Hello,

We are a small rehabilitation start-up, and three partner clinics are waiting for our first lower limb rehabilitation exoskeleton. It is a worn, two-legged robot for people with paralysed or very weak legs. It helps them rise from a therapy bench, walk and sit down again while they balance on two forearm crutches. We need four a year until the trials tell us what to change.

Wearers weigh up to 80 kg, are 1.55 to 1.80 m tall and have hips up to 380 mm wide. They keep their own flat shoes, up to 300 mm long. One therapist must be able to refit the robot for the next wearer with hand keys. Hips and knees should bend to at least 95 degrees, and the hips should reach 15 degrees behind upright. Slow walking needs 100 degrees a second at each. Without crutches the robot should weigh no more than 20 kg and pass a door 750 mm wide.

One charge must last 2.5 hours; reckon with 150 W on average. Please stay below 60 V. Commands come by radio from the electrode cap we already have. Wearer and therapist each need a stop that does not depend on software. If the power fails halfway up, the wearer must not drop, and a helper must be able to lower them to a seat. Use is indoors and supervised.

We can spend about 25,000 euros per robot on parts and workshop time. Our maker is a sheet-metal and machining shop with one fitter. It will not make moulds or dies for four sets a year, and its deburring tumbler takes only small pieces.

---

**Getting 80 kg off a bench**

Rising is the hard case. As the seat is left, half the wearer's weight (392 N) acts about 0.214 m behind each knee: 84 N m. The frame's own weight adds about 26 N m, so a knee needs 110 N m before the crutches help. At the hip, half of head, arms and trunk (about 267 N) leans some 0.24 m forward: 64 N m.

I power hips and knees and leave the ankles passive. Gear, motor, brake and main bearing of one drive weigh 1.1 kg, so driven ankles would add 2.2 kg before any housing, and slow walking on crutches doesn't need them. The hip could take a smaller drive, but the price favours one design made sixteen times a year over two made eight times.

**A drive that fits through the door**

A ball screw along the thigh is one candidate. On a 50 mm lever it needs 2.2 kN at its best angle and 3.4 kN when the lever is 50 degrees off. It must also follow every change of thigh length. A motor with a three-stage planetary gear in line is another. At about 140 mm long it makes the robot roughly 770 mm wide at the widest hip setting, and the door is 750.

So I choose a flat frameless motor, 85 by 13 mm, with a size 25 strain wave gear of 100 to 1. The drive stands 86 mm out from its link. The motor's rated 1.4 N m give 98 N m at an assumed 70% efficiency, but the gear is rated for 67 N m, and that is the continuous limit. For rising, the driver allows 11.3 A, or 1.72 N m at the motor: 120 N m at the joint. At 135 degrees a second the motor turns at 2,250 rpm.

One crossed roller bearing, 60 by 76 by 8 mm, carries each output. If the frame alone held wearer and robot (1,010 N) on one leg, with the foot's middle 111 mm inboard of the hip bearing, the equivalent load would be 1,010 + 2 × 112,000 / 68 = 4.3 kN. The bearing is rated for 7.3 kN.

**Legs that change length**

For 1.55 to 1.80 m I take a thigh of 380 to 441 mm and a shank of 381 to 443 mm. Telescoping tubes would need close fits or clamps that creep. Two overlapping flat links with three M6 bolts in a slot need only cutting and milling, and a hand key. They set the thigh from 370 to 490 mm and the shank from 375 to 465 mm. The outer bolts always stand at least 84 mm apart, so 120 N m asks 1.4 kN of each. An M6 of class 10.9, clamped to about 12 kN, holds nearly 1.7 kN by friction at 0.14.

The links are 7075, 45 mm wide (60 mm near the hip) and 9.53 mm thick, which gives the M6 bolts about 1.5 diameters of thread. Flutes lighten three of the four links of each leg. The fluted section keeps a modulus of about 1,950 mm³, so 120 N m bends it with 61 MPa. Holes are paired about the middle, so one link suits either leg.

Both housings of a leg ride on its thigh. No cable crosses a knee or an ankle; of the leg's cables, only the loop behind the hip bends. Aluminium stop sectors with soft buffers meet the inner link half a degree past the controlled range.

The thigh cuff sits 185 mm from the knee, so the knee's peak lifts the thigh with 120 / 0.185 = 650 N. Its rolled 7075 shell is therefore 4.76 mm thick.

**Feet and ankles**

The ankle is a 10 mm stainless pin in two flanged bushes, free over 25 degrees each way. Its stops must take wearer and robot on the ball of one foot: 1,010 N at 0.127 m is 128 N m. That puts about 4.7 kN on the outer land of the fork's shoulder, so fork and bracket are 7075. A sprung plunger lifts the toes in swing: 152 N at 12.5 mm gives 1.9 N m.

The foot plate is 340 mm long. A heel strap moves the shoe's back between 60 and 107 mm behind the ankle.

**When the power goes**

Shorting the motors would only slow a fall, and a self-locking worm would waste power at every step. I put a spring-applied brake on each rotor. Its 1.5 N m become 150 N m through the gear, against the 110 needed.

Two normally closed buttons, on the rear panel and the left crutch, feed the contactor, gate drivers and brake outputs. Opening either kills the bridges and sets the brakes without a processor.

To lower the wearer, a helper turns the main switch off and holds a release button. A small reserve pack lifts the brakes, while a 0.33 ohm resistor loads the motors and slows the descent.

**What rides on the back**

One 21.6 V pack would give at most 67 degrees a second at rated torque, so two stand in series: 43.2 V nominal, 50.4 V full. At 10 Ah they hold 432 Wh, or 2.9 hours at 150 W. They sit in an open backpack with the power board and four drivers. The controller lies on a clear acrylic deck on top, so no metal covers its radio.

The hips hang on two side arms that slide in a rectangular cross tube. The tube carries torque from hip to hip; the back plate carries the pack and a bracket for the belt. Bolts set the hip plates from 370 to 450 mm apart.

**What four sets a year allow**

Without moulds or dies, most structural pieces are cut from plate and milled, backpack panels are cut and mostly bent, and drive parts are turned from bar. Printed nylon is kept for pinch guards and switch boxes. This asks for flat outlines, open bends and bearing seats that can be turned in one chucking. Small pieces are tumbled; links, foot plates and panels get a 0.3 mm chamfer on the mill. Motors, gears, brakes, bearings, packs and crutches are bought.

The fitter builds the rotor group and the cover on the bench, then closes the drive. Leads end in loose crimp contacts that pass the cover's holes and then click into their sockets, so nothing is cut to open a drive. Drives go on the links, then stops, hip plates and upper shanks; thigh cuffs and the finished lower legs follow. The backpack joins the legs, and the batteries go in last. Unplugged and unstrapped, each lifts 28 mm and comes out through the rear panel.

**Against the request**

- Wearer of 80 kg: to be tested. The knee has 120 N m against 110, but only if the gear reaches the assumed 70% efficiency. That is a thin margin, with the crutches as reserve. Below 64% it is gone, so each knee must be measured under load before anyone rises. If one falls short, its 11.3 A limit must be raised, to 120 N m at most, as the link bolts slip near 140; 12 A, all that the sockets' pins carry, give 110 N m down to 60%, and a poorer gear needs stouter pins.
- Height: met, as thighs and shanks of 380 to 443 mm lie within both settings, 370 to 490 and 375 to 465 mm. Hips: met, with 434 mm between the linings at the widest setting. Shoes: met in length, 300 mm on a plate of 340; broad ones are to be tested, as the strap slots stand 96 mm apart. If the straps pinch, the slots must move outward on a wider plate.
- Refitting by one therapist: missed for thick legs, to be tested for the others. Cuff shells come in one width, 152 mm between the thigh pads, so a thicker leg needs another shell. Each robot must therefore come with a wider set of shells and pads, at some extra cost. Its widths at thigh, calf and ankle must first be measured on real wearers, so the model still has only the one width. At the narrowest hip setting only 26 mm part the two thigh shells, so the wider pair also needs the hip plates set further apart.
- Bend: met, hip −21 to 108 degrees and knee −2 to 110.
- Speed: 135 degrees a second at 43.2 V. On a flat pack at 36 V I expect about 110; to be tested. Below 100, the packs need an earlier cut-off.
- Mass: missed. The pieces add up to about 23 kg, because I keep the brakes, the cross tube and stout feet and cuffs. Would you accept 23 kg for the trials? If not, 3 kg must come off, starting with a smaller hip drive, which costs a second design.
- Door: met, 583 mm wide, or 663 at the widest hip setting.
- Running time: 2.9 hours if the draw is 150 W; to be tested. Voltage: 50.4 V from full packs; the peak while the motors brake, which a resistor limits, is to be tested.
- Radio commands: provided for; the link to the cap is to be tested.
- Stops without software: the circuit needs no processor; its action is to be tested. Holding after a power failure: met by calculation for a joint at rest, 150 N m against 110; how far a moving one sinks while its brake closes must still be worked out, then tested. Lowering speed: to be tested; if it is too high, the resistor needs fewer ohms.
- Price: not costed, so the 25,000 euros stay open; parts and workshop time must be priced before release. One common drive, passive ankles, links that suit both legs and no tooling serve it.
- Sideways sway of the one-sided legs: to be worked out, then tested. With the frame alone on one leg, 1,010 N at 105 mm bends the slotted thigh link flatwise with about 180 MPa, three times the stress in its plane. If it sways too far, the links must be thicker.

design.py (build123d, millimetres) builds the pieces and their assembly, and ends with product, the parts list, where each made piece names the folder of its shop programs. Part 1 of 4:

FILE: design.py
"""Lower limb rehabilitation exoskeleton: driven hips and knees, sprung ankles, an open backpack and two crutches.

The wearer faces -x. SIDES gives the left leg (-y) first. A link lies along its own x, with z pointing away from the wearer.
"""

from math import acos, asin, atan2, cos, degrees, hypot, radians, sin, sqrt, tan

from build123d import *


LEFT, RIGHT = SIDES = (-1, 1)
UP = (Align.CENTER, Align.CENTER, Align.MIN)
DOWN = (Align.CENTER, Align.CENTER, Align.MAX)

# Stock
PLATE, BACK_T, THIN, STRIP = 9.53, 3.04, 1.9, 1.52  # aluminium
THIN_R = 2  # inner bend radius
WEBBING, BELT_T, PADDING, LINING = 1.5, 3, 6, 5
LAP_GAP = 0.2  # hook-and-loop faces of a strap that closes on itself
BOARD_T = 1.6
CLEAR = {2.5: 2.9, 3: 3.4, 4: 4.5, 5: 5.5, 6: 6.6, 8: 9}  # clearance holes, ISO 273
PITCH = {2.5: 0.45, 3: 0.5, 4: 0.7, 5: 0.8, 6: 1, 8: 1.25}
CLINCH_HOLE, CLINCH_D, STANDOFF_D = {3: 4.2, 4: 5.4, 5: 6.4}, {3: 6.3, 4: 7.9, 5: 8.7}, 4.2
SUNK, SINK_D = 2.24, 7.5  # head of ISO 10642, in diameters; counterbore for ISO 4762 M4
FIT, PRESS = 0.02, 0.03  # comes off each pilot; undersize of the reamers for dowel pins
# Every screw of the drives, links and pelvis is set with medium thread locker.
EDGE = 0.5  # lead-in chamfers
EDGE_BREAK = 0.3  # cut edges, before anodising: small pieces are tumbled, links, plates and panels chamfered on the mill

# Skeleton; angles are flexion from upright standing
THIGH, SHANK, ANKLE_Z = 400, 405, 100
HIP_RANGE, KNEE_RANGE, ANKLE_RANGE = (-21, 108), (-2, 110), (-25, 25)
THIGH_RISE, SHANK_LEAN, TRUNK_LEAN = 25.5, 20, 16
STEP_AHEAD = 38
LINK_Y = 205.5  # outer face of the upper thigh link

# Drive: z = 0 is the circular spline's seat, +z points away from the wearer
DRIVE_D, WAIST_D, COVER_D = 104, 84, 90
Z_LINK, Z_FOOT, Z_RIM, Z_COVER_RIM, Z_END = -32, -29, 13, 17, 54
Z_WAIST = (-19, -3)
Z_OUTPUT, Z_CAP, Z_RELIEF = -43, -41, -13
RATIO, RATED, PEAK, SPEED = 100, 67, 120, 135  # to 1, N m, N m, degrees a second at 43.2 V and rated torque
SPLINE_D, SPLINE_W, SPLINE_PCD, SPLINE_N, TEETH_D = 85, 10, 75, 12, 63.5  # strain wave cup set 25
CUP_BOSS, CUP_BORE, CUP_PCD, CUP_N, Z_CUP = 40, 20, 30, 8, -21.8  # its flexspline
CUP_WALL = 0.012 * TEETH_D
Z_CUP_BOSS = Z_CUP + 7 * CUP_WALL
WAVE_HUB, WAVE_BORE, Z_WAVE, WAVE_KEYWAY = 25.1, 11, 15.2, 1.8  # its wave generator
CUP_ROOM, WASHER_T, SHIM_T = 66, 2.5, 0.2  # on the friction shim the eight M4 hold 330 N m
Z_SHIM = Z_CUP - SHIM_T
ROLLER_BORE, ROLLER_D, ROLLER_W, Z_ROLLER = 60, 76, 8, -35  # slim crossed roller bearing
Z_ROLLER_TOP = Z_ROLLER + ROLLER_W
SEAL_BORE, SEAL_D, SEAL_W, Z_SEAL, SEAL_LIP = 64, 72, 4, -40, 66
CAP_PILOT, LINK_PCD, LINK_N, CAP_N, LINK_SINK = 82, 93, 8, 4, 4.5
OUT_PILOT, OUT_PCD, OUT_N, PILOT_H, DOWEL_D, DOWEL_L = 20, 40, 8, 3, 4, 12
CLAMP_PCD, CLAMP_N, Z_CLAMP, CLAMP_GAP = 50, 6, -22.8, 0.15  # the gap stays open over the narrowest bearing
SCALE_D, Z_SCALE, Z_HEAD, HEAD_NOSE, HEAD_SCREWS, HEAD_X, HEAD_PLUG = 68, -26, -24, 5, 16, 58, (4, 8, 3)  # output encoder
O_RING, O_RING_STEP, HEAD_RING, HEAD_RING_SEAT = 1.5, (89, 1.15), 1, (6.5, 1.4)  # squeezed 23% and 20%
Z_PLATE, Z_PLATE_SEAT, PLATE_STEP, PLATE_BOSS = 16.5, 12.5, (36, 20), (28, 30.3)
PLATE_RELIEF = (CUP_ROOM + 1, SPLINE_W + 1.5)  # over the flexspline
# Spring-applied brake on the rotor, inside the windings: its 1.5 N m hold 150 at the joint with no supply
BRAKE_D, BRAKE_H, BRAKE_BORE, Z_BRAKE, BRAKE_PCD, BRAKE_N, BRAKE_THREAD, BRAKE_SEAT = 64, 12, 40, 14.5, 57, 3, (3, 7), 64.8
DISC_D, DISC_T, Z_DISC, DISC_SLEEVE, DISC_FLANGE = 57, 2, 23, (31.4, 29), 1.2
HUB_SPLINE, HUB_TEETH, Z_HUB_SPLINE, DISC_PLAY = (34.4, 4), 12, (21, 27), 0.06  # diameter and tooth; the disc floats on them
BRAKE_ANGLE, Z_BRAKE_LEAD, BRAKE_PLUG, BRAKE_PLAY = 15, 21, (4, 6, 3.4), 0.15
BALL_BORE, BALL_D, BALL_W, Z_BALLS, BALL_SHOULDER = 12, 21, 5, 17.2, 19  # two bearings 6801
Z_BALLS_TOP, BALL_SHIM = Z_BALLS + 2 * BALL_W, (18, 0.4)  # the shim is chosen at assembly, and leaves the outer rings less than 0.05 of float
Z_CIRCLIP, CIRCLIP_GROOVE, CIRCLIP_T, CIRCLIP_WALL = Z_BALLS_TOP + BALL_SHIM[1], (22, 1.1), 1, 1.9  # a spiral ring without lugs, in a DIN 472 groove
Z_GROOVE = (Z_CIRCLIP + CIRCLIP_T - CIRCLIP_GROOVE[1], Z_CIRCLIP + CIRCLIP_T)
SHAFT_SHOULDER, SHAFT_FLANGE, Z_SHAFT_FLANGE, SHAFT_PILOT = 14, 28, (35.3, 38.3), 10
KEY, KEY_L, KEY_DEPTH, Z_KEY = 4, 10, 2.5, 8  # DIN 6885 A
Z_HUB, Z_HUB_TOP, HUB_INSIDE, HUB_PCD, HUB_N = Z_SHAFT_FLANGE[1] + DISC_FLANGE, 42, 46, 20, 3
MAGNET_D, MAGNET_H, MAGNET_SEAT, Z_MAGNET = 6, 2.5, 6.1, 41  # magnetised across its diameter
Z_SHAFT = (0.3, 43)  # it stops short of the washer, so that the end screw clamps hub, spacer and bearings
STATOR_D, STACK, WINDING, STATOR_BORE, ROTOR_BORE, Z_STACK = 85, 13, 5.5, 63, 51, 30  # frameless motor 85 x 13
STATOR_RIM, AIR_GAP, SLOTS, POLES, Z_ROTOR = 2.2, 0.6, 18, 20, Z_STACK - 2
WINDING_ROOM, Z_FLOOR, PAD_D, Z_PAD = 82.6, 52, 32, 47.3
COVER_PCD, COVER_N = 97, 6
SENSOR_D, SENSOR_SCREWS = 32, 22  # rotor encoder board
END_RECESS = (34, 0.4)
LEAD_ANGLE, Z_LEAD, GROMMET_D, BUSH_SLIT, MOTOR_LEAD, SENSOR_LEAD = 14, 49.5, 4.8, 0.1, 3, 2
BRACKET_ANGLE, Z_BRACKET, BRACKET_W, SOCKET_D = 30, 5, 20, 12
KNEE_BAND, EAR_L, SOCKET_R = (-40, 72), 19, 66  # degrees round the housing; ears
HIP_FEET, HIP_LEG, HIP_SOCKETS = (38, 24), 26, 22
KNEE_CLOCK, HIP_CLOCK = 90, 157.5  # where the leads leave, from the link; the hip's plugs stay above a seat

# Links
LINK_W, HEAD_D, HUB_D, BLEND = 45, 118, 76, 8
# At every length the outer two of three bolts (class 10.9) stand 84 apart or more, and hold 139 N m by friction
SLOT_W, THIGH_WIDE, THIGH_STEP, UPPER_THIGH_L = 6.6, 60, 98, 298
THIGH_SLOT = (104, 286)  # from the hip; it sets the thigh from 370 to 490
SPARE_HOLES = [(70, -19), (70, 19), (90, -19), (90, 19), (82, 0)]
LOWER_THIGH_L, THIGH_HOLES = 305, [166 + 21 * k for k in range(7)]  # from the knee
THIGH_BOLTS = [THIGH_HOLES[k] for k in (0, 4, 6)]
UPPER_SHANK_L, SHANK_SLOT, LOWER_SHANK_TOP = 294, (98, 282), 105  # from the knee; the slot sets the shank from 375 to 465
SHANK_BOLTS, FORK_BOLTS = (128, 174, 220), (339, 358)
SHANK_WINDOWS = [(151, 26, 14), (197, 26, 14), (250, 36, 20)]  # middle, length and width, behind the upper link
# Two flutes lighten each of these links, in the face that its partner covers even at the longest setting
FLUTE_W, FLUTE_DEPTH, FLUTE_PITCH = 12, 6.5, 26
UPPER_THIGH_FLUTES, LOWER_THIGH_FLUTES, SHANK_FLUTES = (188, 280), (221, 299), (168, 288)  # from hip and knee
FORK_DOWELS, LINK_BEVEL = (30, 118), 1  # from the ankle: they bring the two bores of the ankle pin in line; lead-in of the fork
# Stops: a sector on two pins, with a buffer of soft aluminium at each end. They are met half a degree past the range, and bear motor and brake unharmed (190 N m).
# A runaway, 4.8 J with the motor still giving 120 N m, upsets the buffer by 1.7, or 2.3 degrees, at 275 N m at most: the gear bears 284. It is then renewed
STOP_D, STOP_L, STOP_R, STOP_LEAD, STOP_RING = 6, 20, 49, 0.5, (39, 56.5)
HIP_STOP = dict(travel=HIP_RANGE, pins=(102, 345), screw=68)  # degrees from the thigh link's axis
KNEE_STOP = dict(travel=KNEE_RANGE, pins=(123, 349), screw=45)
BUFFER_D, BUFFER_L, BUFFER_AT, BUFFER_SPIGOT, BUFFER_HOLE = 7.5, 10, 41, (2.9, 2), (3, 3.2)
GUARD_WALL, GUARD_ROOM, GUARD_GAP, GUARD_BOSS, GUARD_PLAY = 1.8, 3, 1, 28, 0.3  # shuts the stops in
CLIP_D, CLIP_T, CLIP_REACH, KNEE_CLIP = 10, 1.2, 13, (286, 14)

# Cuffs: middle (from the knee), width, half the inner span, corner radius, sheet, gap to the link, screws (along, across).
# Between the pads they take a thigh of 152, a calf of 124 and an ankle of 92
CUFF_SPACER, CUFF_ROW = (12, 1), 14  # the shells of the shank seat on washers that lie in holes of the band
FOUR_SCREWS = [(x, y) for x in (-30, 30) for y in (-CUFF_ROW, CUFF_ROW)]
THIGH_CUFF = dict(at=185, width=90, half=82, corner=60, sheet=4.76, seat=0, screws=FOUR_SCREWS)  # 650 N bend its root with a third of the yield
CALF_CUFF = dict(at=154, width=88, half=68, corner=48, sheet=4.76, seat=CUFF_SPACER[1], screws=FOUR_SCREWS)
CALF_SLOTS = dict(width=16, pitch=26, land=3, turn=72)  # under the hook tape; they end that many degrees round the inner bend
CALF_DROP = 30  # further holes: on a shorter shank the cuff goes there, and stays 27 from the thigh's in a full bend
ANKLE_CUFF = dict(at=298, width=100, half=52, corner=40, sheet=2.66, seat=CUFF_SPACER[1], screws=[(-23, 0), (23, 0), (0, -CUFF_ROW), (0, CUFF_ROW)])
CUFF_FLAT, CUFF_TURN, CUFF_LIP, BAND_TAIL, TAPE_W, PAD_HOLE = 44, 75, 8, 8, 80, 10
THIGH_BAND = dict(at=102, width=68, half=72, corner=48, screws=[(-20, 0), (20, 0)])  # all webbing, as the calf comes close in a full bend
BAND_WRAP, BAND_TAPE_W = 45, 60
SLEEVE, SLEEVE_L, RIM_T, BELT_RIM = 11, 2.5, 1.2, 20  # bushes that squeeze belt and thigh band by 0.5

# Ankle and foot
PIN_D, PIN_HEAD, PIN_GROOVE, BUSH_D, BUSH_FLANGE, BUSH_L = 10, (16, 2.5), (8, 1.05), 12, 18, 5
# No rolled thickness counts along the pin: fork and bracket are faced, and the pin's head lies in a spot face, each within 0.03
FORK_STOCK, FORK_T, BRACKET_T, PIN_SEAT = 15.88, 15.2, 9, (18, 9)
FORK_TOP, CHEEK_R, BUSH_RIM, ANKLE_PLAY = 137, 18, 1, 0.15
FORK_GAP = BRACKET_T + 2 * (BUSH_RIM + ANKLE_PLAY)
PIN_GRIP = PIN_SEAT[1] + FORK_T + ANKLE_PLAY
PLUNGER_D, PLUNGER_L, PLUNGER_AT, CHANNEL, SPRING_SEAT, RUN_OUT = 11, 32, 12.5, FORK_GAP, 100, 4.8
SPRING_WIRE, SPRING_COILS, SPRING_FREE = 2, 20, 72  # 1.9 N m with the foot square; plate, shoe and a limp foot ask 1.2
BRACKET_TOP, BRACKET_HEAD, BRACKET_NECK, BRACKET_L = 10, 62, 32, 90
FOOT_SCREWS, FOOT_SCREW_HOLE = (24, 52), 8.4  # heights above the floor; ISO 273 fine
FOOT_T, SOLE_T, TOE, HEEL, FOOT_W, HEEL_W, INSTEP_X = 6.35, 3, -243, 97, 116, 126, -68
FOOT_POCKETS, FOOT_SKIN = [(-172, 120, 64), (53, 66, 76)], 2.4  # middle, length and width, under the sole
EAR, HEEL_POST, EAR_Y, EAR_TOP, EAR_SHOULDER = (-30, 62), (8, 44), 60, 68, (-14, 24)  # uprights outside and inside the heel
EAR_SCREWS, HEEL_POST_SCREWS, EAR_THREAD = (-22, 14, 38, 54), (14, 38), (5, 13)  # from below
STRAP_W, STRAP_SPAN, STRAP_SLOT = 38, 96, (40, 5)
TOE_STRAP, INSTEP_STRAP, STRAP_ARCH = dict(at=-167, top=86), dict(at=-94, top=100), 34
STRAP_TAIL = 25  # the ends lap by 185, which holds 700 N; over a shoe 40 higher, 105 are left
HEEL_STRAP_X, HEEL_STRAP_Z = (26, 112), 41  # its slots and its back; hook and loop draws the back in as far as 60
HEEL_STRAP_R, HEEL_WRAP, HEEL_SLOT = 44, 30, (5.5, 42)

# Pelvis and backpack, from the hip axis: x to the rear, z up the back
ARM_Z, ARM_H, ARM_T, ARM_START, ARM_END, ARM_R = 88, 31.4, 12.4, 2, 46, 16
ARM_BOLTS, HIP_BAR = (12, 32, 52), (-96, 62)
ARM_DOWELS, ARM_DOWEL_D, ARM_DOWEL_L = (22, 42), 6, 20  # they carry the hip's torque
CROSS_TUBE, CROSS_WALL, CROSS_L, CROSS_SCREW = (19.05, 38.1), 3.175, 306, 20  # the arms slide in it; it carries the torque from hip to hip
# An arm has only the two threads at its inner end, which always hold a bolt; the spare holes lie in the tube, which has less than half the arm's shear.
# Each hole widens the pelvis by 20, so the hip plates stand from 370 to 450 apart
CROSS_HOLES = [58 + 20 * k for k in range(4)]
ARM_THREADS = CROSS_HOLES[:2]
BELT_PAD, BELT_ROW = (-58, 122), [(-8 - 20 * k, 94) for k in range(5)]  # on a wider pelvis the belt goes back by a hole or two
BELT_SCREWS = [BELT_ROW[k] for k in (0, 2)]
PAD_HOLES = [(-88, 114), (-68, 114), (-88, 94), (-68, 94), (-12, 62), (12, 62)]
BELT_Z, BELT_H, BELT_BACK, BELT_FRONT, BELT_RADII, BELT_WRAP = 117, 85, 110, -96, (110, 60, 180), 15
BACK_X, BACK_Z, PACK_W = 162, (68, 368), 306  # widths
LUMBAR_W, LUMBAR_FOOT, LUMBAR_Z, LUMBAR_H, LUMBAR_SCREWS, LUMBAR_BELT = 66, 26, 135, 46, 47, 14
POST_LEG, POST_Z, POST_L, POST_X, POST_SCREWS = 30, 230, 260, 185, 117
POST_BACK_SCREWS, POST_SLOTS = (135, 95), (65, 40, 8)
PACK_REAR, SIDE_FRONT, SIDE_BOTTOM = 282, 175, 92
SIDE_WINDOW = [(198, 122), (250, 168), (250, 300), (238, 325), (210, 325), (198, 305)]
REAR_Z, REAR_FLANGE, REAR_SCREWS = (132, 365), 34, ((260, 163), (260, 347))
SHELF_X, SHELF_FLANGE, SHELF_SCREW_X, DECK_SCREWS = (176, 246), 40, 235, (44, 240)
CORNER_SCREWS = [(241, 334), (256, 334)]  # the two small heads at the top of each side: into the shelf, and into the rear panel
DECK_X, DECK_W, DECK_T, DECK_CLAMP_AT = (160, 300), 300, 4, (291, -120)
BATTERY, BATTERY_Y, BATTERY_Z, BATTERY_R = (72, 62, 135), 89, 120, 4
BATTERY_LIFT, BATTERY_PLAY = 28, 3  # unplugged, each lifts off the tray and comes out through a window of the rear panel
BATTERY_SOCKET, BATTERY_PLUG, PLUG_NOSE, PLUG_POLES = (20, 100), (16, 8.2, 16), 8, 7.2  # an XT60 in the pack's rear face, beside the strap
RESERVE, RESERVE_R, RESERVE_SPAN = (30, 60, 17), 3, 31.5  # the pack that frees the brakes, and the slots of its strap
TRAY_W, TRAY_WALL, TRAY_LIP, TRAY_DEPTH, TRAY_WINDOW = 240, 32, 16, BATTERY[0] + 2 * THIN + 0.5, (50, 42)
BATTERY_STRAP_Z, BATTERY_STRAP_SPAN, BATTERY_STRAP_W = BATTERY_Z + (BATTERY[2] - THIN) / 2, BATTERY[2] + THIN + WEBBING, 25
BACK_WINDOWS = [((99, 312), (44, 88)), ((91, 205), (58, 80))]  # middle and size of each; the upper ones keep 22 from the power board
DRIVER, DRIVER_AT = (100, 64), [(-88, 324), (88, 324), (0, 236), (0, 168)]  # inside the rear panel: hips, then knees
POWER, POWER_Z, CONTROLLER, CONTROLLER_X = (110, 76), 306, (100, 64), 222
BOARD_EDGE, STANDOFF_L, HEXAGON_L = 4, 8, 10
# Where the plugs stand on each board
DRIVER_PORTS = dict(supply=(-44, 15), bus_in=(-45, -0.5), bus_out=(-45, -16.5), motor=(44, 7), brake=(35, 28), sensor=(45, -13.5))
POWER_PORTS = dict(battery=(-48, 10), resistor=(49, -12), stop=(0, 33), charge=(-30, 33), controller=(30, 33),
                   bus=(-38, -33), lowering=(37, -33), reserve=(50, 15), release=(50, 2.5))
POWER_OUTLETS = [(x, -33) for x in (-21, 21, 7, -7)]
CONTROLLER_PORTS = dict(supply=(45, 10), bus=(45, -8), left=(-30, 27), right=(30, 27))
SENSOR_PORT = (9.5, 0)
STOP_AT, RELEASE_AT, SWITCH_AT, CHARGE_AT, WIRE_HOLES, WIRE_HOLE_D = (-14, 343), (20, 343), (-16, 312), (20, 312), [(-24, 284), (24, 284)], 20
STOP_HOLE, SWITCH_HOLE, SWITCH_TAGS = 16, 12, (9, 10)
RESISTOR, RESISTOR_Y, RESISTOR_Z, RESISTOR_SCREWS = (50, 16, 16), (18, -18), 205, (40, 21)  # for braking and for lowering
RESISTOR_HOLES = [(y + hand * RESISTOR_SCREWS[1] / 2, RESISTOR_Z + hand * RESISTOR_SCREWS[0] / 2) for y in RESISTOR_Y for hand in (-1, 1)]
HARNESS_AT, HARNESS_ANGLE, HOOD, INSERT, HOOD_FOOT, HOOD_SCREWS = (232, 109), 46, (48, 46, 21), (20, 32, 15), 4, 24

# Crutches: tip on the floor, lean forward and inward
CRUTCH_POSE = {LEFT: (388, 480, 6, 8), RIGHT: (435, 395, 12.5, 5)}
TUBE_D, TUBE_WALL, GRIP_Z, GRIP_D, GRIP_L, FOREARM_L, FOREARM_BEND = 22, 1.2, 790, 30, 119, 308, 7
TIP_D, TIP_H, TIP_R, COLLAR_L, SLIDE_L = 38, 58, 6, 70, 96
SWITCH_BOX, BOX_WALL, BOX_GRIP, WIRE_D = (29, 36, 46), 2, 8, 1.5  # it leaves the hand 95 of the grip
BUTTON_AT, NUT_POCKET = 11, (14.4, 17)  # from the box's end
WIRE_PLUG, WIRE_PLUG_AT = (5, 4, 36), [(-156, 90, 517, 0), (-181, 80, 533, -65)]  # a break-away connector in each wire: back, inward and up from the tip, and its tilt
WIRE_CLAMP, CLAMP_REACH, BUS_CABLE = (10, 20, 5), 9, 3  # clamps on the deck
PACK_PLUG, PACK_PLUG_AT, PACK_PLUG_ANGLE = (16, 8, 56), (148, 276), 40  # where each crutch's lead plugs into the backpack

# Faces across the wearer, worked inward from the thigh
LINK_GAP = Z_LINK - PLATE - Z_OUTPUT
HIP_PLATE_Y = LINK_Y - PLATE - LINK_GAP
KNEE_LINK_Y = LINK_Y - PLATE
SHANK_Y = KNEE_LINK_Y - PLATE - LINK_GAP
FORK_Y = SHANK_Y - 2 * PLATE
BRACKET_Y = FORK_Y - ANKLE_PLAY - BUSH_RIM - BRACKET_T
FOOT_Y = BRACKET_Y - EAR_Y
FOOT_TOP = SOLE_T + FOOT_T
BELT_Y = HIP_PLATE_Y - PLATE
BACK_REAR = BACK_X + BACK_T
ARM_X = BACK_X - CROSS_WALL
SIDE_Y = PACK_W / 2 - THIN
INSIDE_Y = SIDE_Y - THIN


def polar(radius, angle):
    return Vector(radius * cos(radians(angle)), radius * sin(radians(angle)))


ANKLE = {LEFT: Vector(SHANK * sin(radians(SHANK_LEAN)), ANKLE_Z)}
ANKLE[RIGHT] = ANKLE[LEFT] - Vector(STEP_AHEAD, 0)
HIP = ANKLE[LEFT] + polar(SHANK, 90 + SHANK_LEAN) + polar(THIGH, THIGH_RISE)


def lean_of(side):
    reach = HIP - ANKLE[side]
    return degrees(atan2(reach.Y, reach.X) + acos((SHANK**2 + reach.length**2 - THIGH**2) / (2 * SHANK * reach.length))) - 90


LEAN = {side: lean_of(side) for side in SIDES}
KNEE = {side: ANKLE[side] + polar(SHANK, 90 + LEAN[side]) for side in SIDES}
RISE = {side: degrees(atan2((HIP - KNEE[side]).Y, (HIP - KNEE[side]).X)) for side in SIDES}
KNEE_BEND = {side: 90 + LEAN[side] - RISE[side] for side in SIDES}
HIP_BEND = {side: 90 + TRUNK_LEAN - RISE[side] for side in SIDES}


def plunger_tip(side):
    """How far up the shank the toe plunger's tip stands from the ankle axis."""
    lean = radians(LEAN[side])
    return (BRACKET_TOP + PLUNGER_D / 2) / cos(lean) - PLUNGER_AT * tan(lean) - PLUNGER_D / 2


def spring_length(side):
    return SPRING_SEAT - plunger_tip(side) - PLUNGER_L


def stop_holes(*angles):
    """They are paired, so that a link suits both legs."""
    return [polar(STOP_R, hand * angle) for hand in (-1, 1) for angle in angles]


def buffer_places(stop):
    """The seats of the two buffers, from the thigh link's axis; z points to the edge that meets them."""
    return [Rot(0, 0, 180 + end + hand * STOP_LEAD) * Pos(BUFFER_AT, hand * (LINK_W / 2 + BUFFER_L)) * Rot(90 * hand, 0, 0) for end, hand in zip(stop["travel"], (-1, 1))]


def housing_holes(clock):
    return [Rot(0, 0, clock) * hole for hole in LINK_HOLES]


# Hole circles of the drive
LINK_HOLES = PolarLocations(LINK_PCD / 2, LINK_N, 180 / LINK_N).locations
CAP_HOLES = PolarLocations(LINK_PCD / 2, CAP_N, 180 / CAP_N).locations
OUT_HOLES = PolarLocations(OUT_PCD / 2, OUT_N, 180 / OUT_N).locations
DOWEL_HOLES = PolarLocations(OUT_PCD / 2, 2, 90).locations
CLAMP_HOLES = PolarLocations(CLAMP_PCD / 2, CLAMP_N).locations
CUP_HOLES = PolarLocations(CUP_PCD / 2, CUP_N).locations
SPLINE_HOLES = PolarLocations(SPLINE_PCD / 2, SPLINE_N).locations
COVER_HOLES = PolarLocations(COVER_PCD / 2, COVER_N).locations
BRAKE_HOLES = PolarLocations(BRAKE_PCD / 2, BRAKE_N, 90).locations
HUB_HOLES = PolarLocations(HUB_PCD / 2, HUB_N).locations
SENSOR_HOLES = PolarLocations(SENSOR_SCREWS / 2, 2, 90).locations
# Blind threads: size and depth
SPLINE_THREAD, COVER_THREAD, BRACKET_THREAD, HEAD_THREAD = (4, 10.5), (3, 8.5), (3, 8), (3, 8)
OUT_THREAD, CUP_THREAD, CLAMP_THREAD, SHAFT_THREAD, SENSOR_THREAD = (5, 13), (4, 11), (3, 8), (4, 11), (2.5, 5)


def radial(angle, radius, z):
    """A place on a drive's side, with z pointing out."""
    return Rot(0, 0, angle) * Pos(radius, 0, z) * Rot(0, 90, 0)


def corners_of(length, width):
    return [Pos(x * length / 2, y * width / 2) for x in (-1, 1) for y in (-1, 1)]


def board_holes(size):
    return corners_of(size[0] - 2 * BOARD_EDGE, size[1] - 2 * BOARD_EDGE)


# Sketches


def half_section(*corners):
    """Half the section of a turned piece, from corners (diameter, z) or (diameter, z, chamfer)."""
    with BuildSketch() as section:
        Polygon(*[(d / 2, z) for d, z, *_ in corners], align=None)
        for d, z, size in (corner for corner in corners if len(corner) == 3):
            chamfer(section.vertices().sort_by_distance((d / 2, z, 0))[0], size)
    return Plane.XZ * section.sketch


def outline(*corners):
    """A flat shape from corners (x, y) or (x, y, radius)."""
    with BuildSketch() as shape:
        Polygon(*[corner[:2] for corner in corners], align=None)
        for x, y, radius in (corner for corner in corners if len(corner) == 3):
            fillet(shape.vertices().sort_by_distance((x, y, 0))[0], radius)
    return shape.sketch


def walk(start, heading, steps, thickness):
    """Points and headings along the middle of a strip. A step is a length, or a bend (inner radius, angle to the left)."""
    poses = [(Vector(start), heading)]
    for step in steps:
        point, way = poses[-1]
        if isinstance(step, tuple):
            radius, hand = step[0] + thickness / 2, 90 if step[1] > 0 else -90
            poses.append((point + polar(radius, way + hand) + polar(radius, way + step[1] - hand), way + step[1]))
        else:
            poses.append((point + polar(step, way), way))
    return poses


def strip_section(start, heading, steps, thickness):
    """The edge view of a bent strip."""
    poses = walk(start, heading, steps, thickness)
    faces = [[point + polar(thickness / 2, way + hand) for point, way in poses] for hand in (90, -90)]
    with BuildSketch() as section:
        with BuildLine():
            for points in faces:
                for k, step in enumerate(steps):
                    if isinstance(step, tuple):
                        TangentArc(points[k], points[k + 1], tangent=polar(1, poses[k][1]))
                    else:
                        Line(points[k], points[k + 1])
            Line(faces[0][0], faces[1][0])
            Line(faces[0][-1], faces[1][-1])
        make_face()
    return section.sketch


def loop_section(span, top, arch, tail):
    """A strap that passes behind a plate (y = 0), comes up through two slots and closes on itself at the top. With a tail, both ends run on round the arch and that far down."""
    flat, rise = span - WEBBING - 2 * arch, top - 2 * WEBBING - LAP_GAP - arch - WEBBING
    steps = [flat, (arch, 90), rise, (WEBBING, 90), span - 3 * WEBBING, (WEBBING, 90), rise + WEBBING + LAP_GAP, (arch, 90), flat]
    layer = WEBBING + LAP_GAP
    if tail:
        return strip_section((span / 2 - layer, top - WEBBING - arch - tail), 90, [tail, (arch - layer, 90), *steps, (arch + layer, 90), tail], WEBBING)
    return strip_section((flat / 2, top - WEBBING / 2 - layer), 180, steps, WEBBING)


def channel_section(width, left, right, thickness, radius):
    """A channel that lies on y = 0 and opens upward; outside sizes."""
    corner = radius + thickness
    return strip_section(((thickness - width) / 2, left), -90, [left - corner, (radius, 90), width - 2 * corner, (radius, 90), right - corner], thickness)


def link_slot(ends):
    with BuildSketch() as slot:
        with Locations((sum(ends) / 2, 0)):
            SlotCenterToCenter(ends[1] - ends[0], SLOT_W)
    return slot.sketch


def link_flutes(ends):
    with BuildSketch() as flutes:
        with Locations((sum(ends) / 2, 0)):
            with GridLocations(0, FLUTE_PITCH, 1, 2):
                SlotOverall(ends[1] - ends[0], FLUTE_W)
    return flutes.sketch


def link_outline(head, *sides):
    """A round head at the origin with a bar along +x; sides are the bar's corners on its +y edge."""
    with BuildSketch() as shape:
        Circle(head / 2)
        add(outline((0, -sides[0][1]), *[(x, -y, r) for x, y, r in sides], *sides[::-1], (0, sides[0][1])))
        fillet([v for v in shape.vertices() if abs(hypot(v.X, v.Y) - head / 2) < 0.01 and abs(abs(v.Y) - sides[0][1]) < 0.01], BLEND)
    return shape.sketch


# The drive, alike at hips and knees


def make_gear_housing():
    with BuildPart() as housing:
        revolve(half_section(
            (ROLLER_D, Z_FOOT, 0.3), (DRIVE_D, Z_FOOT, EDGE), (DRIVE_D, Z_WAIST[0]), (WAIST_D, Z_WAIST[0]), (WAIST_D, Z_WAIST[1]), (DRIVE_D, Z_WAIST[1]),
            (DRIVE_D, Z_RIM, EDGE), (O_RING_STEP[0], Z_RIM), (O_RING_STEP[0], Z_RIM - O_RING_STEP[1]), (SPLINE_D, Z_RIM - O_RING_STEP[1], 0.3), (SPLINE_D, 0),
            (CUP_ROOM, 0, EDGE), (CUP_ROOM, Z_RELIEF), (SEAL_D, Z_RELIEF), (SEAL_D, Z_ROLLER_TOP), (ROLLER_D, Z_ROLLER_TOP)), Axis.Z)
        with Locations(*SPLINE_HOLES):
            Hole(SPLINE_THREAD[0] / 2, SPLINE_THREAD[1])
        with Locations(*[Pos(Z=Z_RIM) * hole for hole in COVER_HOLES]):
            Hole(COVER_THREAD[0] / 2, COVER_THREAD[1])
        for size, holes in ((4, LINK_HOLES), (3, CAP_HOLES)):  # tapped through the foot
            with Locations(*[Pos(Z=Z_FOOT) * hole for hole in holes]):
                Cylinder(size / 2, Z_WAIST[0] - Z_FOOT, align=UP, mode=Mode.SUBTRACT)
        with Locations(*[radial(hand * BRACKET_ANGLE, DRIVE_D / 2, Z_BRACKET) for hand in (-1, 1)]):
            Hole(BRACKET_THREAD[0] / 2, BRACKET_THREAD[1])
        with Locations(radial(0, DRIVE_D / 2, Z_HEAD)):  # read head and its two screws
            CounterBoreHole(HEAD_NOSE / 2, HEAD_RING_SEAT[0] / 2, HEAD_RING_SEAT[1], (DRIVE_D - CUP_ROOM) / 2)
            with Locations((0, 0, -HEAD_RING_SEAT[1])):
                CounterSinkHole(HEAD_NOSE / 2, HEAD_RING_SEAT[0] / 2, 1, 118)
            with GridLocations(0, HEAD_SCREWS, 1, 2):
                Hole(HEAD_THREAD[0] / 2, HEAD_THREAD[1])
    return housing.part


def make_bearing_cap():
    seat = Z_ROLLER + FIT  # faced to suit its bearing, so that the outer ring is squeezed
    with BuildPart() as cap:
        revolve(half_section(
            (SEAL_LIP, Z_CAP), (CAP_PILOT - FIT, Z_CAP, EDGE), (CAP_PILOT - FIT, Z_LINK), (DRIVE_D, Z_LINK, EDGE), (DRIVE_D, Z_FOOT, EDGE),
            (ROLLER_D, Z_FOOT, 0.3), (ROLLER_D, seat), (SEAL_D, seat, 0.3), (SEAL_D, Z_SEAL), (SEAL_LIP, Z_SEAL)), Axis.Z)
        with Locations(*LINK_HOLES):
            Hole(CLEAR[4] / 2)
        with Locations(*[Pos(Z=Z_LINK) * hole * Rot(180, 0, 0) for hole in CAP_HOLES]):
            CounterSinkHole(CLEAR[3] / 2, 3 * SUNK / 2, Z_FOOT - Z_LINK, 90)
    return cap.part


def make_output_flange():
    seat = Z_ROLLER_TOP - CLAMP_GAP  # just short of the inner ring, so that the clamp ring squeezes it
    with BuildPart() as flange:
        revolve(half_section(
            (0, Z_OUTPUT - PILOT_H), (OUT_PILOT - FIT, Z_OUTPUT - PILOT_H, EDGE), (OUT_PILOT - FIT, Z_OUTPUT), (SEAL_BORE, Z_OUTPUT, EDGE), (SEAL_BORE, Z_ROLLER, EDGE),
            (ROLLER_BORE, Z_ROLLER), (ROLLER_BORE, seat, EDGE), (CUP_BOSS - FIT, seat), (CUP_BOSS - FIT, Z_SHIM, EDGE), (CUP_BORE - FIT, Z_SHIM),
            (CUP_BORE - FIT, Z_CUP + PILOT_H, EDGE), (0, Z_CUP + PILOT_H)), Axis.Z)
        for z, holes, (size, depth) in ((Z_SHIM, CUP_HOLES, CUP_THREAD), (seat, CLAMP_HOLES, CLAMP_THREAD), (Z_OUTPUT, OUT_HOLES, OUT_THREAD),
                                        (Z_OUTPUT - PILOT_H, [Pos()], OUT_THREAD), (Z_OUTPUT, DOWEL_HOLES, (DOWEL_D - PRESS, DOWEL_L / 2 + 1))):
            with Locations(*[Pos(Z=z) * hole for hole in holes]):
                Hole(size / 2, depth)
    return flange.part


def make_clamp_ring():
    with BuildPart() as ring:
        revolve(half_section((CUP_BOSS, Z_ROLLER_TOP, 0.3), (SEAL_BORE, Z_ROLLER_TOP), (SEAL_BORE, Z_SCALE), (ROLLER_BORE - 2 * FIT, Z_SCALE),
                             (ROLLER_BORE - 2 * FIT, Z_CLAMP, 0.3), (CUP_BOSS, Z_CLAMP, 0.3)), Axis.Z)
        with Locations(*[Pos(Z=Z_CLAMP) * hole for hole in CLAMP_HOLES]):
            CounterSinkHole(CLEAR[3] / 2, 3 * SUNK / 2, counter_sink_angle=90)
    return ring.part


def make_flexspline_washer():
    with BuildPart() as washer:
        revolve(half_section((CUP_BORE, 0), (CUP_BOSS, 0, EDGE), (CUP_BOSS, WASHER_T, EDGE), (CUP_BORE, WASHER_T, EDGE)), Axis.Z)
        with Locations(*CUP_HOLES):
            Hole(CLEAR[4] / 2)
    return washer.part


def make_motor_plate():
    cup_room, hub_room, pilot = PLATE_RELIEF, (WAVE_HUB + 3, Z_WAVE + 0.8), PLATE_STEP[0] - BRAKE_PLAY
    groove_foot, groove_top = Z_GROOVE
    with BuildPart() as plate:
        revolve(half_section(
            (cup_room[0], SPLINE_W), (SPLINE_D - FIT, SPLINE_W, EDGE), (SPLINE_D - FIT, Z_PLATE, EDGE), (BRAKE_SEAT, Z_PLATE), (BRAKE_SEAT, Z_BRAKE),
            (pilot, Z_BRAKE), (pilot, PLATE_STEP[1], EDGE),
            (PLATE_BOSS[0], PLATE_STEP[1]), (*PLATE_BOSS, EDGE), (BALL_D, PLATE_BOSS[1], 0.3), (BALL_D, groove_top), (CIRCLIP_GROOVE[0], groove_top),
            (CIRCLIP_GROOVE[0], groove_foot), (BALL_D, groove_foot), (BALL_D, Z_BALLS), (BALL_SHOULDER, Z_BALLS), (BALL_SHOULDER, hub_room[1]), hub_room,
            (hub_room[0], cup_room[1]), cup_room), Axis.Z)
        with Locations(*[Pos(Z=Z_PLATE) * hole for hole in SPLINE_HOLES]):
            CounterBoreHole(CLEAR[4] / 2, SINK_D / 2, Z_PLATE - Z_PLATE_SEAT)
        with Locations(*[Pos(Z=cup_room[1]) * hole * Rot(180, 0, 0) for hole in BRAKE_HOLES]):
            CounterSinkHole(CLEAR[3] / 2, 3 * SUNK / 2, Z_BRAKE - cup_room[1], 90)
    return plate.part


def make_rotor_shaft():
    (end, top), step, (under, seat) = Z_SHAFT, Z_WAVE + Z_SHAFT[0], Z_SHAFT_FLANGE
    with BuildPart() as shaft:
        revolve(half_section(
            (0, end), (WAVE_BORE - FIT, end, EDGE), (WAVE_BORE - FIT, step), (BALL_BORE, step, 0.3), (BALL_BORE, Z_BALLS_TOP), (SHAFT_SHOULDER, Z_BALLS_TOP),
            (SHAFT_SHOULDER, under), (SHAFT_FLANGE, under, 0.3), (SHAFT_FLANGE, seat, 0.3), (SHAFT_PILOT - FIT, seat), (SHAFT_PILOT - FIT, top, EDGE), (0, top)), Axis.Z)
        with Locations((0, 0, top)):
            Hole(MAGNET_SEAT / 2, top - Z_MAGNET)
        with Locations((0, 0, end)):
            Hole(SHAFT_THREAD[0] / 2, SHAFT_THREAD[1])
        with Locations(*HUB_HOLES):
            Hole(3 / 2)
        with BuildSketch(Plane.XZ.offset(KEY_DEPTH - WAVE_BORE / 2)):
            with Locations((0, Z_KEY)):
                SlotOverall(KEY_L, KEY, rotation=90)
        extrude(amount=-WAVE_BORE, mode=Mode.SUBTRACT)
    return shaft.part


def make_rotor_hub():
    seat, collar = ROTOR_BORE - 0.03, (ROTOR_BORE + 3, Z_ROTOR - 1)  # the magnet ring is bonded on, against the collar
    with BuildPart() as hub:
        revolve(half_section((HUB_INSIDE, collar[1], 0.3), collar, (collar[0], Z_ROTOR), (seat, Z_ROTOR), (seat, Z_HUB_TOP, EDGE), (SHAFT_PILOT, Z_HUB_TOP),
                             (SHAFT_PILOT, Z_HUB, 0.3), (HUB_INSIDE, Z_HUB)), Axis.Z)
        with Locations(*[Pos(Z=Z_HUB_TOP) * hole for hole in HUB_HOLES]):
            CounterSinkHole(CLEAR[3] / 2, 3 * SUNK / 2, counter_sink_angle=90)
    return hub.part


def make_rotor_spacer():
    bore = BALL_BORE + 0.1
    with BuildPart() as spacer:
        revolve(half_section((bore, Z_WAVE), (SHAFT_SHOULDER + 0.5, Z_WAVE), (SHAFT_SHOULDER + 0.5, Z_BALLS, 0.2), (bore, Z_BALLS)), Axis.Z)
    return spacer.part


def lead_holes():
    """For motor and rotor encoder, and for the brake."""
    return [*[radial(hand * LEAD_ANGLE, COVER_D / 2, Z_LEAD) for hand in (-1, 1)], radial(BRAKE_ANGLE, COVER_D / 2, Z_BRAKE_LEAD)]


def make_end_cover():
    seat = STATOR_D + 0.05  # the stator is bonded in, against the shoulder
    with BuildPart() as cover:
        revolve(half_section(
            (seat, Z_RIM, 0.3), (DRIVE_D, Z_RIM, EDGE), (DRIVE_D, Z_COVER_RIM, EDGE), (COVER_D, Z_COVER_RIM), (COVER_D, Z_END, 1), (END_RECESS[0], Z_END),
            (END_RECESS[0], Z_END - END_RECESS[1]), (0, Z_END - END_RECESS[1]), (0, Z_PAD), (PAD_D, Z_PAD), (PAD_D, Z_FLOOR), (WINDING_ROOM, Z_FLOOR), (WINDING_ROOM, Z_STACK + STACK), (seat, Z_STACK + STACK)), Axis.Z)
        with Locations(*COVER_HOLES):
            Hole(CLEAR[3] / 2)
        with Locations(*[Pos(Z=Z_PAD) * hole for hole in SENSOR_HOLES]):
            Hole(SENSOR_THREAD[0] / 2, SENSOR_THREAD[1])
        with Locations(*lead_holes()):
            Hole(GROMMET_D / 2, 6)
    return cover.part


def make_encoder_board():
    with BuildPart() as board:
        Cylinder(SENSOR_D / 2, BOARD_T, align=UP)
        with Locations(*SENSOR_HOLES):
            Hole(2.7 / 2)
    return board.part


def band_start(angle):
    return polar((DRIVE_D + STRIP) / 2, angle), angle + 90


def knee_bracket_path():
    """A band round the housing with an ear at each end."""
    tip, way = walk(band_start(KNEE_BAND[0])[0], KNEE_BAND[0] - 90, [(THIN_R, 90), EAR_L], STRIP)[-1]
    return tip, way + 180, [EAR_L, (THIN_R, -90), (DRIVE_D / 2, KNEE_BAND[1] - KNEE_BAND[0]), (THIN_R, -90), EAR_L], STRIP


def hip_bracket_path():
    """A bridge on two curved feet."""
    foot, corner = (DRIVE_D / 2, HIP_FEET[0] - HIP_FEET[1]), (THIN_R, 90 + HIP_FEET[1])
    half = [foot, (THIN_R, -90), HIP_LEG, corner]
    span = -2 * walk(*band_start(-HIP_FEET[0]), half, STRIP)[-1][0].Y
    return *band_start(-HIP_FEET[0]), [*half, span, *half[::-1]], STRIP


def knee_sockets():
    """Outer faces of the two ears, with z toward the plug."""
    return [Rot(0, 0, angle) * Pos(SOCKET_R, hand * (THIN_R + STRIP), 0) * Rot(-90 * hand, 0, 0) for angle, hand in zip(KNEE_BAND, (-1, 1))]


def hip_sockets():
    top = walk(*hip_bracket_path())[4][0].X + STRIP / 2
    return [Pos(top, hand * HIP_SOCKETS / 2, 0) * Rot(0, 90, 0) * Rot(0, 0, 180) for hand in (-1, 1)]


def plug_bracket(path, sockets):
    """Each seat is open toward its x, so that a socket goes in once its contacts are home."""
    with BuildPart() as bracket:
        extrude(strip_section(*path), BRACKET_W / 2, both=True)
        for socket in sockets:
            with BuildSketch(Plane(socket)):
                with Locations((BRACKET_W / 2, 0)):
                    SlotCenterToCenter(BRACKET_W, SOCKET_D + 0.2)
            extrude(amount=-STRIP, mode=Mode.SUBTRACT)
        with Locations(*[radial(hand * BRACKET_ANGLE, DRIVE_D / 2, 0) for hand in (-1, 1)]):
            Hole(CLEAR[3] / 2, STRIP + 0.1)
    return bracket.part


def make_knee_bracket():
    return plug_bracket(knee_bracket_path(), knee_sockets())


def make_hip_bracket():
    return plug_bracket(hip_bracket_path(), hip_sockets())


# Legs. Each overlap is bolted through a slot, to suit the wearer


def thigh_link(shape, clock, stop, tapped, flutes, slot=None):
    """A link that carries a drive's housing on its outer face (z = 0)."""
    with BuildPart() as link:
        extrude(shape, PLATE, dir=(0, 0, -1))
        Hole(CAP_PILOT / 2)
        chamfer([edge for edge in link.edges().filter_by(GeomType.CIRCLE) if abs(edge.radius - CAP_PILOT / 2) < 0.01], EDGE)
        with Locations(*[Pos(Z=-PLATE) * hole * Rot(180, 0, 0) for hole in housing_holes(clock)]):
            CounterBoreHole(CLEAR[4] / 2, SINK_D / 2, LINK_SINK)
        with Locations(*stop_holes(*stop["pins"])):
            Hole((STOP_D - PRESS) / 2)
        for size, places in tapped.items():
            with Locations(*places):
                Hole(size / 2)
        extrude(flutes, FLUTE_DEPTH, mode=Mode.SUBTRACT)
        if slot:
            extrude(link_slot(slot), -PLATE, mode=Mode.SUBTRACT)
    return link.part


def cuff_screws(cuff, drop=0):
    """On the link, from the knee."""
    return [(cuff["at"] + drop + x, y) for x, y in cuff["screws"]]


def upper_thigh_threads():
    return {4: [*stop_holes(HIP_STOP["screw"]), *SPARE_HOLES, *[(KNEE_CLIP[0], hand * KNEE_CLIP[1]) for hand in (-1, 1)]]}


def lower_thigh_threads():
    return {4: [*stop_holes(KNEE_STOP["screw"]), *cuff_screws(THIGH_CUFF)], 5: cuff_screws(THIGH_BAND), 6: [(x, 0) for x in THIGH_HOLES]}


def make_upper_thigh():
    shape = link_outline(HEAD_D, (THIGH_STEP, THIGH_WIDE / 2, 3), (THIGH_STEP, LINK_W / 2, 3), (UPPER_THIGH_L, LINK_W / 2, 8))
    return thigh_link(shape, HIP_CLOCK, HIP_STOP, upper_thigh_threads(), Pos(Z=-PLATE) * link_flutes(UPPER_THIGH_FLUTES), THIGH_SLOT)


def make_lower_thigh():
    shape = link_outline(HEAD_D, (LOWER_THIGH_L, LINK_W / 2, 8))
    return thigh_link(shape, KNEE_CLOCK, KNEE_STOP, lower_thigh_threads(), Pos(Z=-FLUTE_DEPTH) * link_flutes(LOWER_THIGH_FLUTES))


def stop_sector(stop):
    """It fills the part of a ring that the inner link never sweeps. Turned over, it suits the other leg."""
    inner, outer = STOP_RING
    first, last = 180 + stop["travel"][0] - STOP_LEAD, 180 + stop["travel"][1] + STOP_LEAD
    with BuildPart() as sector:
        with BuildSketch():
            Circle(outer)
            Circle(inner, mode=Mode.SUBTRACT)
            Polygon((0, 0), *[polar(2 * outer, angle) for angle in (first, (first + last) / 2, last)], align=None, mode=Mode.SUBTRACT)
            with Locations(Rot(0, 0, first), Rot(0, 0, last)):
                Rectangle(2 * outer, LINK_W + 2 * BUFFER_L, align=(Align.MIN, Align.CENTER), mode=Mode.SUBTRACT)
        extrude(amount=PLATE / 2, both=True)
        fillet(sector.edges().filter_by(Axis.Z).filter_by(lambda edge: abs(edge.center().Y) > 0.01), EDGE)
        with Locations(*[polar(STOP_R, angle) for angle in stop["pins"]]):
            Hole((STOP_D + FIT) / 2)
        with Locations(*[Pos(polar(STOP_R, stop["screw"])) * Rot(turn, 0, 0) * Pos(Z=PLATE / 2) for turn in (0, 180)]):
            CounterSinkHole(CLEAR[4] / 2, 4 * SUNK / 2, PLATE, 90)
        with Locations(*buffer_places(stop)):
            Hole(BUFFER_HOLE[0] / 2, BUFFER_HOLE[1])
    return sector.part


def make_hip_stop():
    return stop_sector(HIP_STOP)


def make_knee_stop():
    return stop_sector(KNEE_STOP)


def make_stop_buffer():
    """It stands on its shoulder; the spigot only locates it."""
    spigot, depth = BUFFER_SPIGOT
    with BuildPart() as buffer:
        revolve(half_section((0, -depth), (spigot, -depth, 0.3), (spigot, 0), (BUFFER_D, 0), (BUFFER_D, BUFFER_L), (0, BUFFER_L)), Axis.Z)
    return buffer.part


def output_holes():
    """Pilot, screws and dowels of a link that bolts to an output flange."""
    with BuildSketch() as holes:
        Circle(OUT_PILOT / 2)
        with Locations(*OUT_HOLES):
            Circle(CLEAR[5] / 2)
        with Locations(*DOWEL_HOLES):
            Circle((DOWEL_D + FIT) / 2)
    return holes.sketch


def make_upper_shank():
    with BuildPart() as link:
        with BuildSketch():
            add(link_outline(HUB_D, (UPPER_SHANK_L, LINK_W / 2, 8)))
            add(output_holes(), mode=Mode.SUBTRACT)
            add(link_slot(SHANK_SLOT), mode=Mode.SUBTRACT)
        extrude(amount=-PLATE)
        extrude(Pos(Z=-PLATE) * link_flutes(SHANK_FLUTES), FLUTE_DEPTH, mode=Mode.SUBTRACT)
    return link.part

def make_pinch_guard():
    """A cup over the stops and the output screws. z = 0 is the inner link's face; its bar leaves through the notch, which turns the cup with it."""
    floor, rim, inside, pilot = -GUARD_ROOM - GUARD_WALL, PLATE + LINK_GAP - GUARD_GAP, HEAD_D - 2 * GUARD_WALL, OUT_PILOT - 2 * GUARD_PLAY
    with BuildPart() as guard:
        revolve(half_section((0, floor), (HEAD_D, floor, 1), (HEAD_D, rim), (inside, rim), (inside, -GUARD_ROOM), (GUARD_BOSS, -GUARD_ROOM), (GUARD_BOSS, 0),
                             (pilot, 0), (pilot, PILOT_H, EDGE), (0, PILOT_H)), Axis.Z)
        with Locations((HEAD_D / 2, 0, 0)):
            Box(HEAD_D - HUB_D, LINK_W + 2 * GUARD_PLAY, rim, align=UP, mode=Mode.SUBTRACT)
        with Locations(Pos(Z=floor) * Rot(180, 0, 0)):
            CounterSinkHole(CLEAR[5] / 2, 5 * SUNK / 2, counter_sink_angle=90)
    return guard.part


def shank_threads():
    return {4: sorted(set(cuff_screws(CALF_CUFF) + cuff_screws(CALF_CUFF, CALF_DROP))), 6: [(x, 0) for x in SHANK_BOLTS]}


def lower_shank_outline():
    half = LINK_W / 2
    with BuildSketch() as shape:
        add(outline((LOWER_SHANK_TOP, -half, 8), (SHANK, -half), (SHANK, half), (LOWER_SHANK_TOP, half, 8)))
        with Locations((SHANK, 0)):
            Circle(half)
    return shape.sketch


def make_lower_shank():
    """x runs from the knee axis."""
    with BuildPart() as link:
        extrude(lower_shank_outline(), PLATE, dir=(0, 0, -1))
        chamfer(link.edges().group_by(Axis.Z)[0], LINK_BEVEL)
        with BuildSketch():
            for x, *size in SHANK_WINDOWS:
                with Locations((x, 0)):
                    RectangleRounded(*size, 6)
        extrude(amount=-PLATE, mode=Mode.SUBTRACT)
        for diameter, places in (*shank_threads().items(), (CLEAR[6], [(x, 0) for x in FORK_BOLTS]), (DOWEL_D + FIT, [(SHANK - x, 0) for x in FORK_DOWELS]), (PIN_D, [(SHANK, 0)])):
            with Locations(*places):
                Hole(diameter / 2)
        with Locations((SHANK, 0)):
            Hole(PIN_SEAT[0] / 2, PLATE - PIN_SEAT[1])
    return link.part


def fork_threads():
    return {4: [(SHANK - x, y) for x, y in cuff_screws(ANKLE_CUFF)], 6: [(SHANK - x, 0) for x in FORK_BOLTS]}


def make_ankle_fork():
    """x runs up the shank from the ankle axis. The two shoulders are the ankle's stops; either channel takes the toe spring."""
    half, slope = LINK_W / 2, radians(ANKLE_RANGE[1])
    apex = BRACKET_TOP / cos(slope)
    with BuildPart() as fork:
        with BuildSketch():
            add(outline((-CHEEK_R, -half, CHEEK_R), (FORK_TOP, -half, 5), (FORK_TOP, half, 5), (-CHEEK_R, half, CHEEK_R)))
        extrude(amount=-FORK_T)
        with BuildSketch():
            Polygon((-CHEEK_R, -half), (apex + half * tan(slope), -half), (apex, 0), (apex + half * tan(slope), half), (-CHEEK_R, half), align=None)
        extrude(amount=-FORK_GAP, mode=Mode.SUBTRACT)
        with BuildSketch():
            with GridLocations(0, 2 * PLUNGER_AT, 1, 2):
                with Locations((SPRING_SEAT / 2, 0)):
                    Rectangle(SPRING_SEAT, CHANNEL)
                with Locations((SPRING_SEAT - RUN_OUT / 2, 0)):
                    SlotCenterToCenter(CHANNEL, RUN_OUT, rotation=90)  # runs out sideways, to give the spring a flat seat
        extrude(amount=-CHANNEL, mode=Mode.SUBTRACT)
        Hole(PIN_D / 2)
        for size, places in fork_threads().items():
            with Locations(*places):
                Hole(size / 2)
        with Locations(*[(x, 0) for x in FORK_DOWELS]):
            Hole((DOWEL_D - PRESS) / 2, DOWEL_L / 2 + 1)
    return fork.part


def make_ankle_bracket():
    """x runs down from the ankle axis."""
    head, neck = BRACKET_HEAD / 2, BRACKET_NECK / 2
    edge = [(-BRACKET_TOP, head, 1.5), (2, head, 8), (24, neck, 20), (BRACKET_L, neck, 4)]
    with BuildPart() as bracket:
        extrude(outline(*[(x, -y, r) for x, y, r in edge], *edge[::-1]), BRACKET_T)
        Hole(BUSH_D / 2)
        with Locations(*[(ANKLE_Z - z, 0) for z in FOOT_SCREWS]):
            Hole(8 / 2)
    return bracket.part


def ankle_pin(stock):
    d, groove = PIN_D - FIT + stock, -PIN_GRIP  # groove for DIN 6799 8
    end = groove - PIN_GROOVE[1] - 2
    with BuildPart() as pin:
        revolve(half_section((0, end), (d, end, EDGE), (d, groove - PIN_GROOVE[1]), (PIN_GROOVE[0], groove - PIN_GROOVE[1]), (PIN_GROOVE[0], groove), (d, groove),
                             (d, 0), (PIN_HEAD[0], 0), (*PIN_HEAD, 0.8), (0, PIN_HEAD[1])), Axis.Z)
    return pin.part


def make_ankle_pin():
    return ankle_pin(0)


def make_toe_plunger():
    """Square, so that it can't turn in its channel; its half-round nose bears across the whole edge of the bracket."""
    with BuildPart() as plunger:
        with BuildSketch(Plane.YZ):
            with Locations((0, PLUNGER_D / 2)):
                Circle(PLUNGER_D / 2)
                Rectangle(PLUNGER_D, PLUNGER_L - PLUNGER_D / 2, align=(Align.CENTER, Align.MIN))
        extrude(amount=PLUNGER_D / 2, both=True)
    return plunger.part


def toe_spring(side):
    with BuildPart() as spring:
        Cylinder(PLUNGER_D / 2, spring_length(side), align=UP)
        Hole(PLUNGER_D / 2 - SPRING_WIRE)
    return spring.part


def make_left_toe_spring():
    return toe_spring(LEFT)


def make_right_toe_spring():
    return toe_spring(RIGHT)


def foot_outline():
    edge = [(TOE, FOOT_W / 2, 54), (INSTEP_X - 12, FOOT_W / 2, 60), (INSTEP_X + 12, HEEL_W / 2, 60), (HEEL, HEEL_W / 2, 34)]
    return outline(*[(x, -y, r) for x, y, r in edge], *edge[::-1])


def foot_pockets():
    with BuildSketch() as pockets:
        for x, *size in FOOT_POCKETS:
            with Locations((x, 0)):
                RectangleRounded(*size, 14)
    return pockets.sketch


def strap_slots():
    with BuildSketch() as slots:
        with Locations(*[(strap["at"], hand * STRAP_SPAN / 2) for strap in (TOE_STRAP, INSTEP_STRAP) for hand in (-1, 1)]):
            RectangleRounded(*STRAP_SLOT, 2.2)
    return slots.sketch


EAR_HOLES = [(x, hand * (EAR_Y - PLATE / 2)) for hand in (-1, 1) for x in EAR_SCREWS]


def make_foot_plate():
    """The origin lies on the floor, level with the ankle. Both edges have all holes, so it suits both feet."""
    with BuildPart() as plate:
        extrude(Pos(Z=SOLE_T) * foot_outline(), FOOT_T, dir=(0, 0, 1))
        extrude(Pos(Z=SOLE_T) * strap_slots(), FOOT_T, mode=Mode.SUBTRACT)
        extrude(Pos(Z=SOLE_T) * foot_pockets(), FOOT_T - FOOT_SKIN, mode=Mode.SUBTRACT)
        with Locations(*[Pos(*hole, SOLE_T) * Rot(180, 0, 0) for hole in EAR_HOLES]):
            CounterSinkHole(CLEAR[5] / 2, 5 * SUNK / 2, counter_sink_angle=90)
    return plate.part


def heel_slot():
    with BuildSketch() as slot:
        with Locations((HEEL_STRAP_X[0], HEEL_STRAP_Z)):
            RectangleRounded(*HEEL_SLOT, 2.6)
    return slot.sketch


def upright_threads(screws):
    return [Pos(x, FOOT_TOP) * Rot(90, 0, 0) for x in screws]


def upright(shape, screws, heights=()):
    """It stands on the foot plate: x to the rear, y up from the floor."""
    with BuildPart() as plate:
        extrude(shape, PLATE / 2, both=True)
        extrude(heel_slot(), PLATE / 2, both=True, mode=Mode.SUBTRACT)
        with Locations(*upright_threads(screws)):
            Hole(EAR_THREAD[0] / 2, EAR_THREAD[1])
        for height in heights:
            with Locations((0, height)):
                Hole(FOOT_SCREW_HOLE / 2)
    return plate.part


def make_foot_ear():
    (front, rear), (shoulder, low) = EAR, EAR_SHOULDER
    return upright(outline((front, FOOT_TOP), (rear, FOOT_TOP), (rear, low, 6), (HEEL_POST[1] - 6, EAR_TOP, 8), (shoulder, EAR_TOP, 8), (front, low, 6)), EAR_SCREWS, FOOT_SCREWS)


def make_heel_post():
    (front, rear), low = HEEL_POST, EAR_SHOULDER[1]
    return upright(outline((front, FOOT_TOP), (rear, FOOT_TOP), (rear, low, 6), (rear - 10, EAR_TOP, 6), (front + 10, EAR_TOP, 6), (front, low, 6)), HEEL_POST_SCREWS)


def make_sole():
    with BuildPart() as sole:
        with BuildSketch():
            add(foot_outline())
            with Locations(*[(strap["at"], 0) for strap in (TOE_STRAP, INSTEP_STRAP)]):  # the straps pass under the plate here
                RectangleRounded(STRAP_SLOT[0], STRAP_SPAN + STRAP_SLOT[1], 1, mode=Mode.SUBTRACT)
        extrude(amount=SOLE_T)
    return sole.part


def strap(span, top, arch, width, tail=0):
    with BuildPart() as loop:
        extrude(loop_section(span, top, arch, tail), width / 2, both=True)
    return loop.part


def make_toe_strap():
    return strap(STRAP_SPAN, TOE_STRAP["top"] - SOLE_T, STRAP_ARCH, STRAP_W, STRAP_TAIL)


def make_instep_strap():
    return strap(STRAP_SPAN, INSTEP_STRAP["top"] - SOLE_T, STRAP_ARCH, STRAP_W, STRAP_TAIL)


def make_heel_strap():
    """It goes round the heel, out through both slots and back, where its ends close on each other."""
    (slot, back), radius, layer = HEEL_STRAP_X, HEEL_STRAP_R, WEBBING + LAP_GAP
    first = back - WEBBING - layer  # inner face of the end that lies beneath
    outer_flat, inner_flat = 2 * (EAR_Y - radius), 2 * (EAR_Y - PLATE - WEBBING - radius)
    side = first - radius - slot - 1.5 * WEBBING
    corner, through = (radius, 90), [(WEBBING, 90), PLATE - 2 * WEBBING, (WEBBING, 90)]
    steps = [outer_flat, corner, side, *through, side - layer, (radius, -90), inner_flat, (radius, -90), side - layer, *through, side + layer, corner, outer_flat, (radius + layer, HEEL_WRAP)]
    with BuildPart() as heel:
        extrude(strip_section((first + WEBBING / 2, -outer_flat / 2), 90, steps, WEBBING), STRAP_W / 2, both=True)
    return heel.part


# Cuffs: x to the rear, y = 0 on the link, z along it. A shell stops short on the inner side, so that a driver reaches its screws


def cuff_holes(cuff, depth):
    """With z toward the limb."""
    return [Pos(across, -depth, along) * Rot(90, 0, 0) for along, across in cuff["screws"]]


def cuff_strip(start, heading, steps, thickness, width):
    with BuildPart() as strip:
        extrude(strip_section(start, heading, steps, thickness), width / 2, both=True)
        fillet(strip.edges().filter_by(lambda edge: abs(edge.length - thickness) < 0.01), 6)
    return strip.part


def back_flat(cuff):
    return 2 * (cuff["half"] - cuff["corner"])


def cuff_layer(cuff, depth, thickness, radius):
    steps = [CUFF_FLAT, (radius, -90), back_flat(cuff), (radius, -CUFF_TURN), CUFF_LIP]
    return cuff_strip((-CUFF_FLAT / 2, -depth - thickness / 2), 0, steps, thickness, cuff["width"])


def shell_face(cuff):
    return cuff["seat"] + cuff["sheet"]


def cuff_shell(cuff):
    with BuildPart() as shell:
        add(cuff_layer(cuff, cuff["seat"], cuff["sheet"], cuff["corner"]))
        with Locations(*cuff_holes(cuff, shell_face(cuff))):
            CounterSinkHole(CLEAR[4] / 2, 4 * SUNK / 2, cuff["sheet"], 90)
    return shell.part


def cuff_pad(cuff):
    """The screws pass through its holes, so that it stays on its shell when a cuff is moved or a band is changed."""
    with BuildPart() as pad:
        add(cuff_layer(cuff, shell_face(cuff), PADDING, cuff["corner"] - PADDING))
        with Locations(*cuff_holes(cuff, shell_face(cuff))):
            Hole(PAD_HOLE / 2, PADDING)
    return pad.part


def cuff_band(cuff):
    """It is held under the shell, goes round the front and closes on the hook tape."""
    radius = cuff["corner"] + cuff["sheet"]
    steps = [BAND_TAIL + CUFF_FLAT, (radius, 90), back_flat(cuff) + cuff["seat"], (radius, 90), CUFF_FLAT, (radius + WEBBING, 90), back_flat(cuff) / 2]
    with BuildPart() as band:
        add(cuff_strip((CUFF_FLAT / 2 + BAND_TAIL, -WEBBING / 2), 180, steps, WEBBING, cuff["width"]))
        with Locations(*cuff_holes(cuff, 0)):
            Hole(CUFF_SPACER[0] / 2 + 0.1, WEBBING)
    return band.part


def tape_start(cuff):
    return CUFF_FLAT / 2 + cuff["corner"] + cuff["sheet"] + WEBBING / 2, -shell_face(cuff) - cuff["half"]
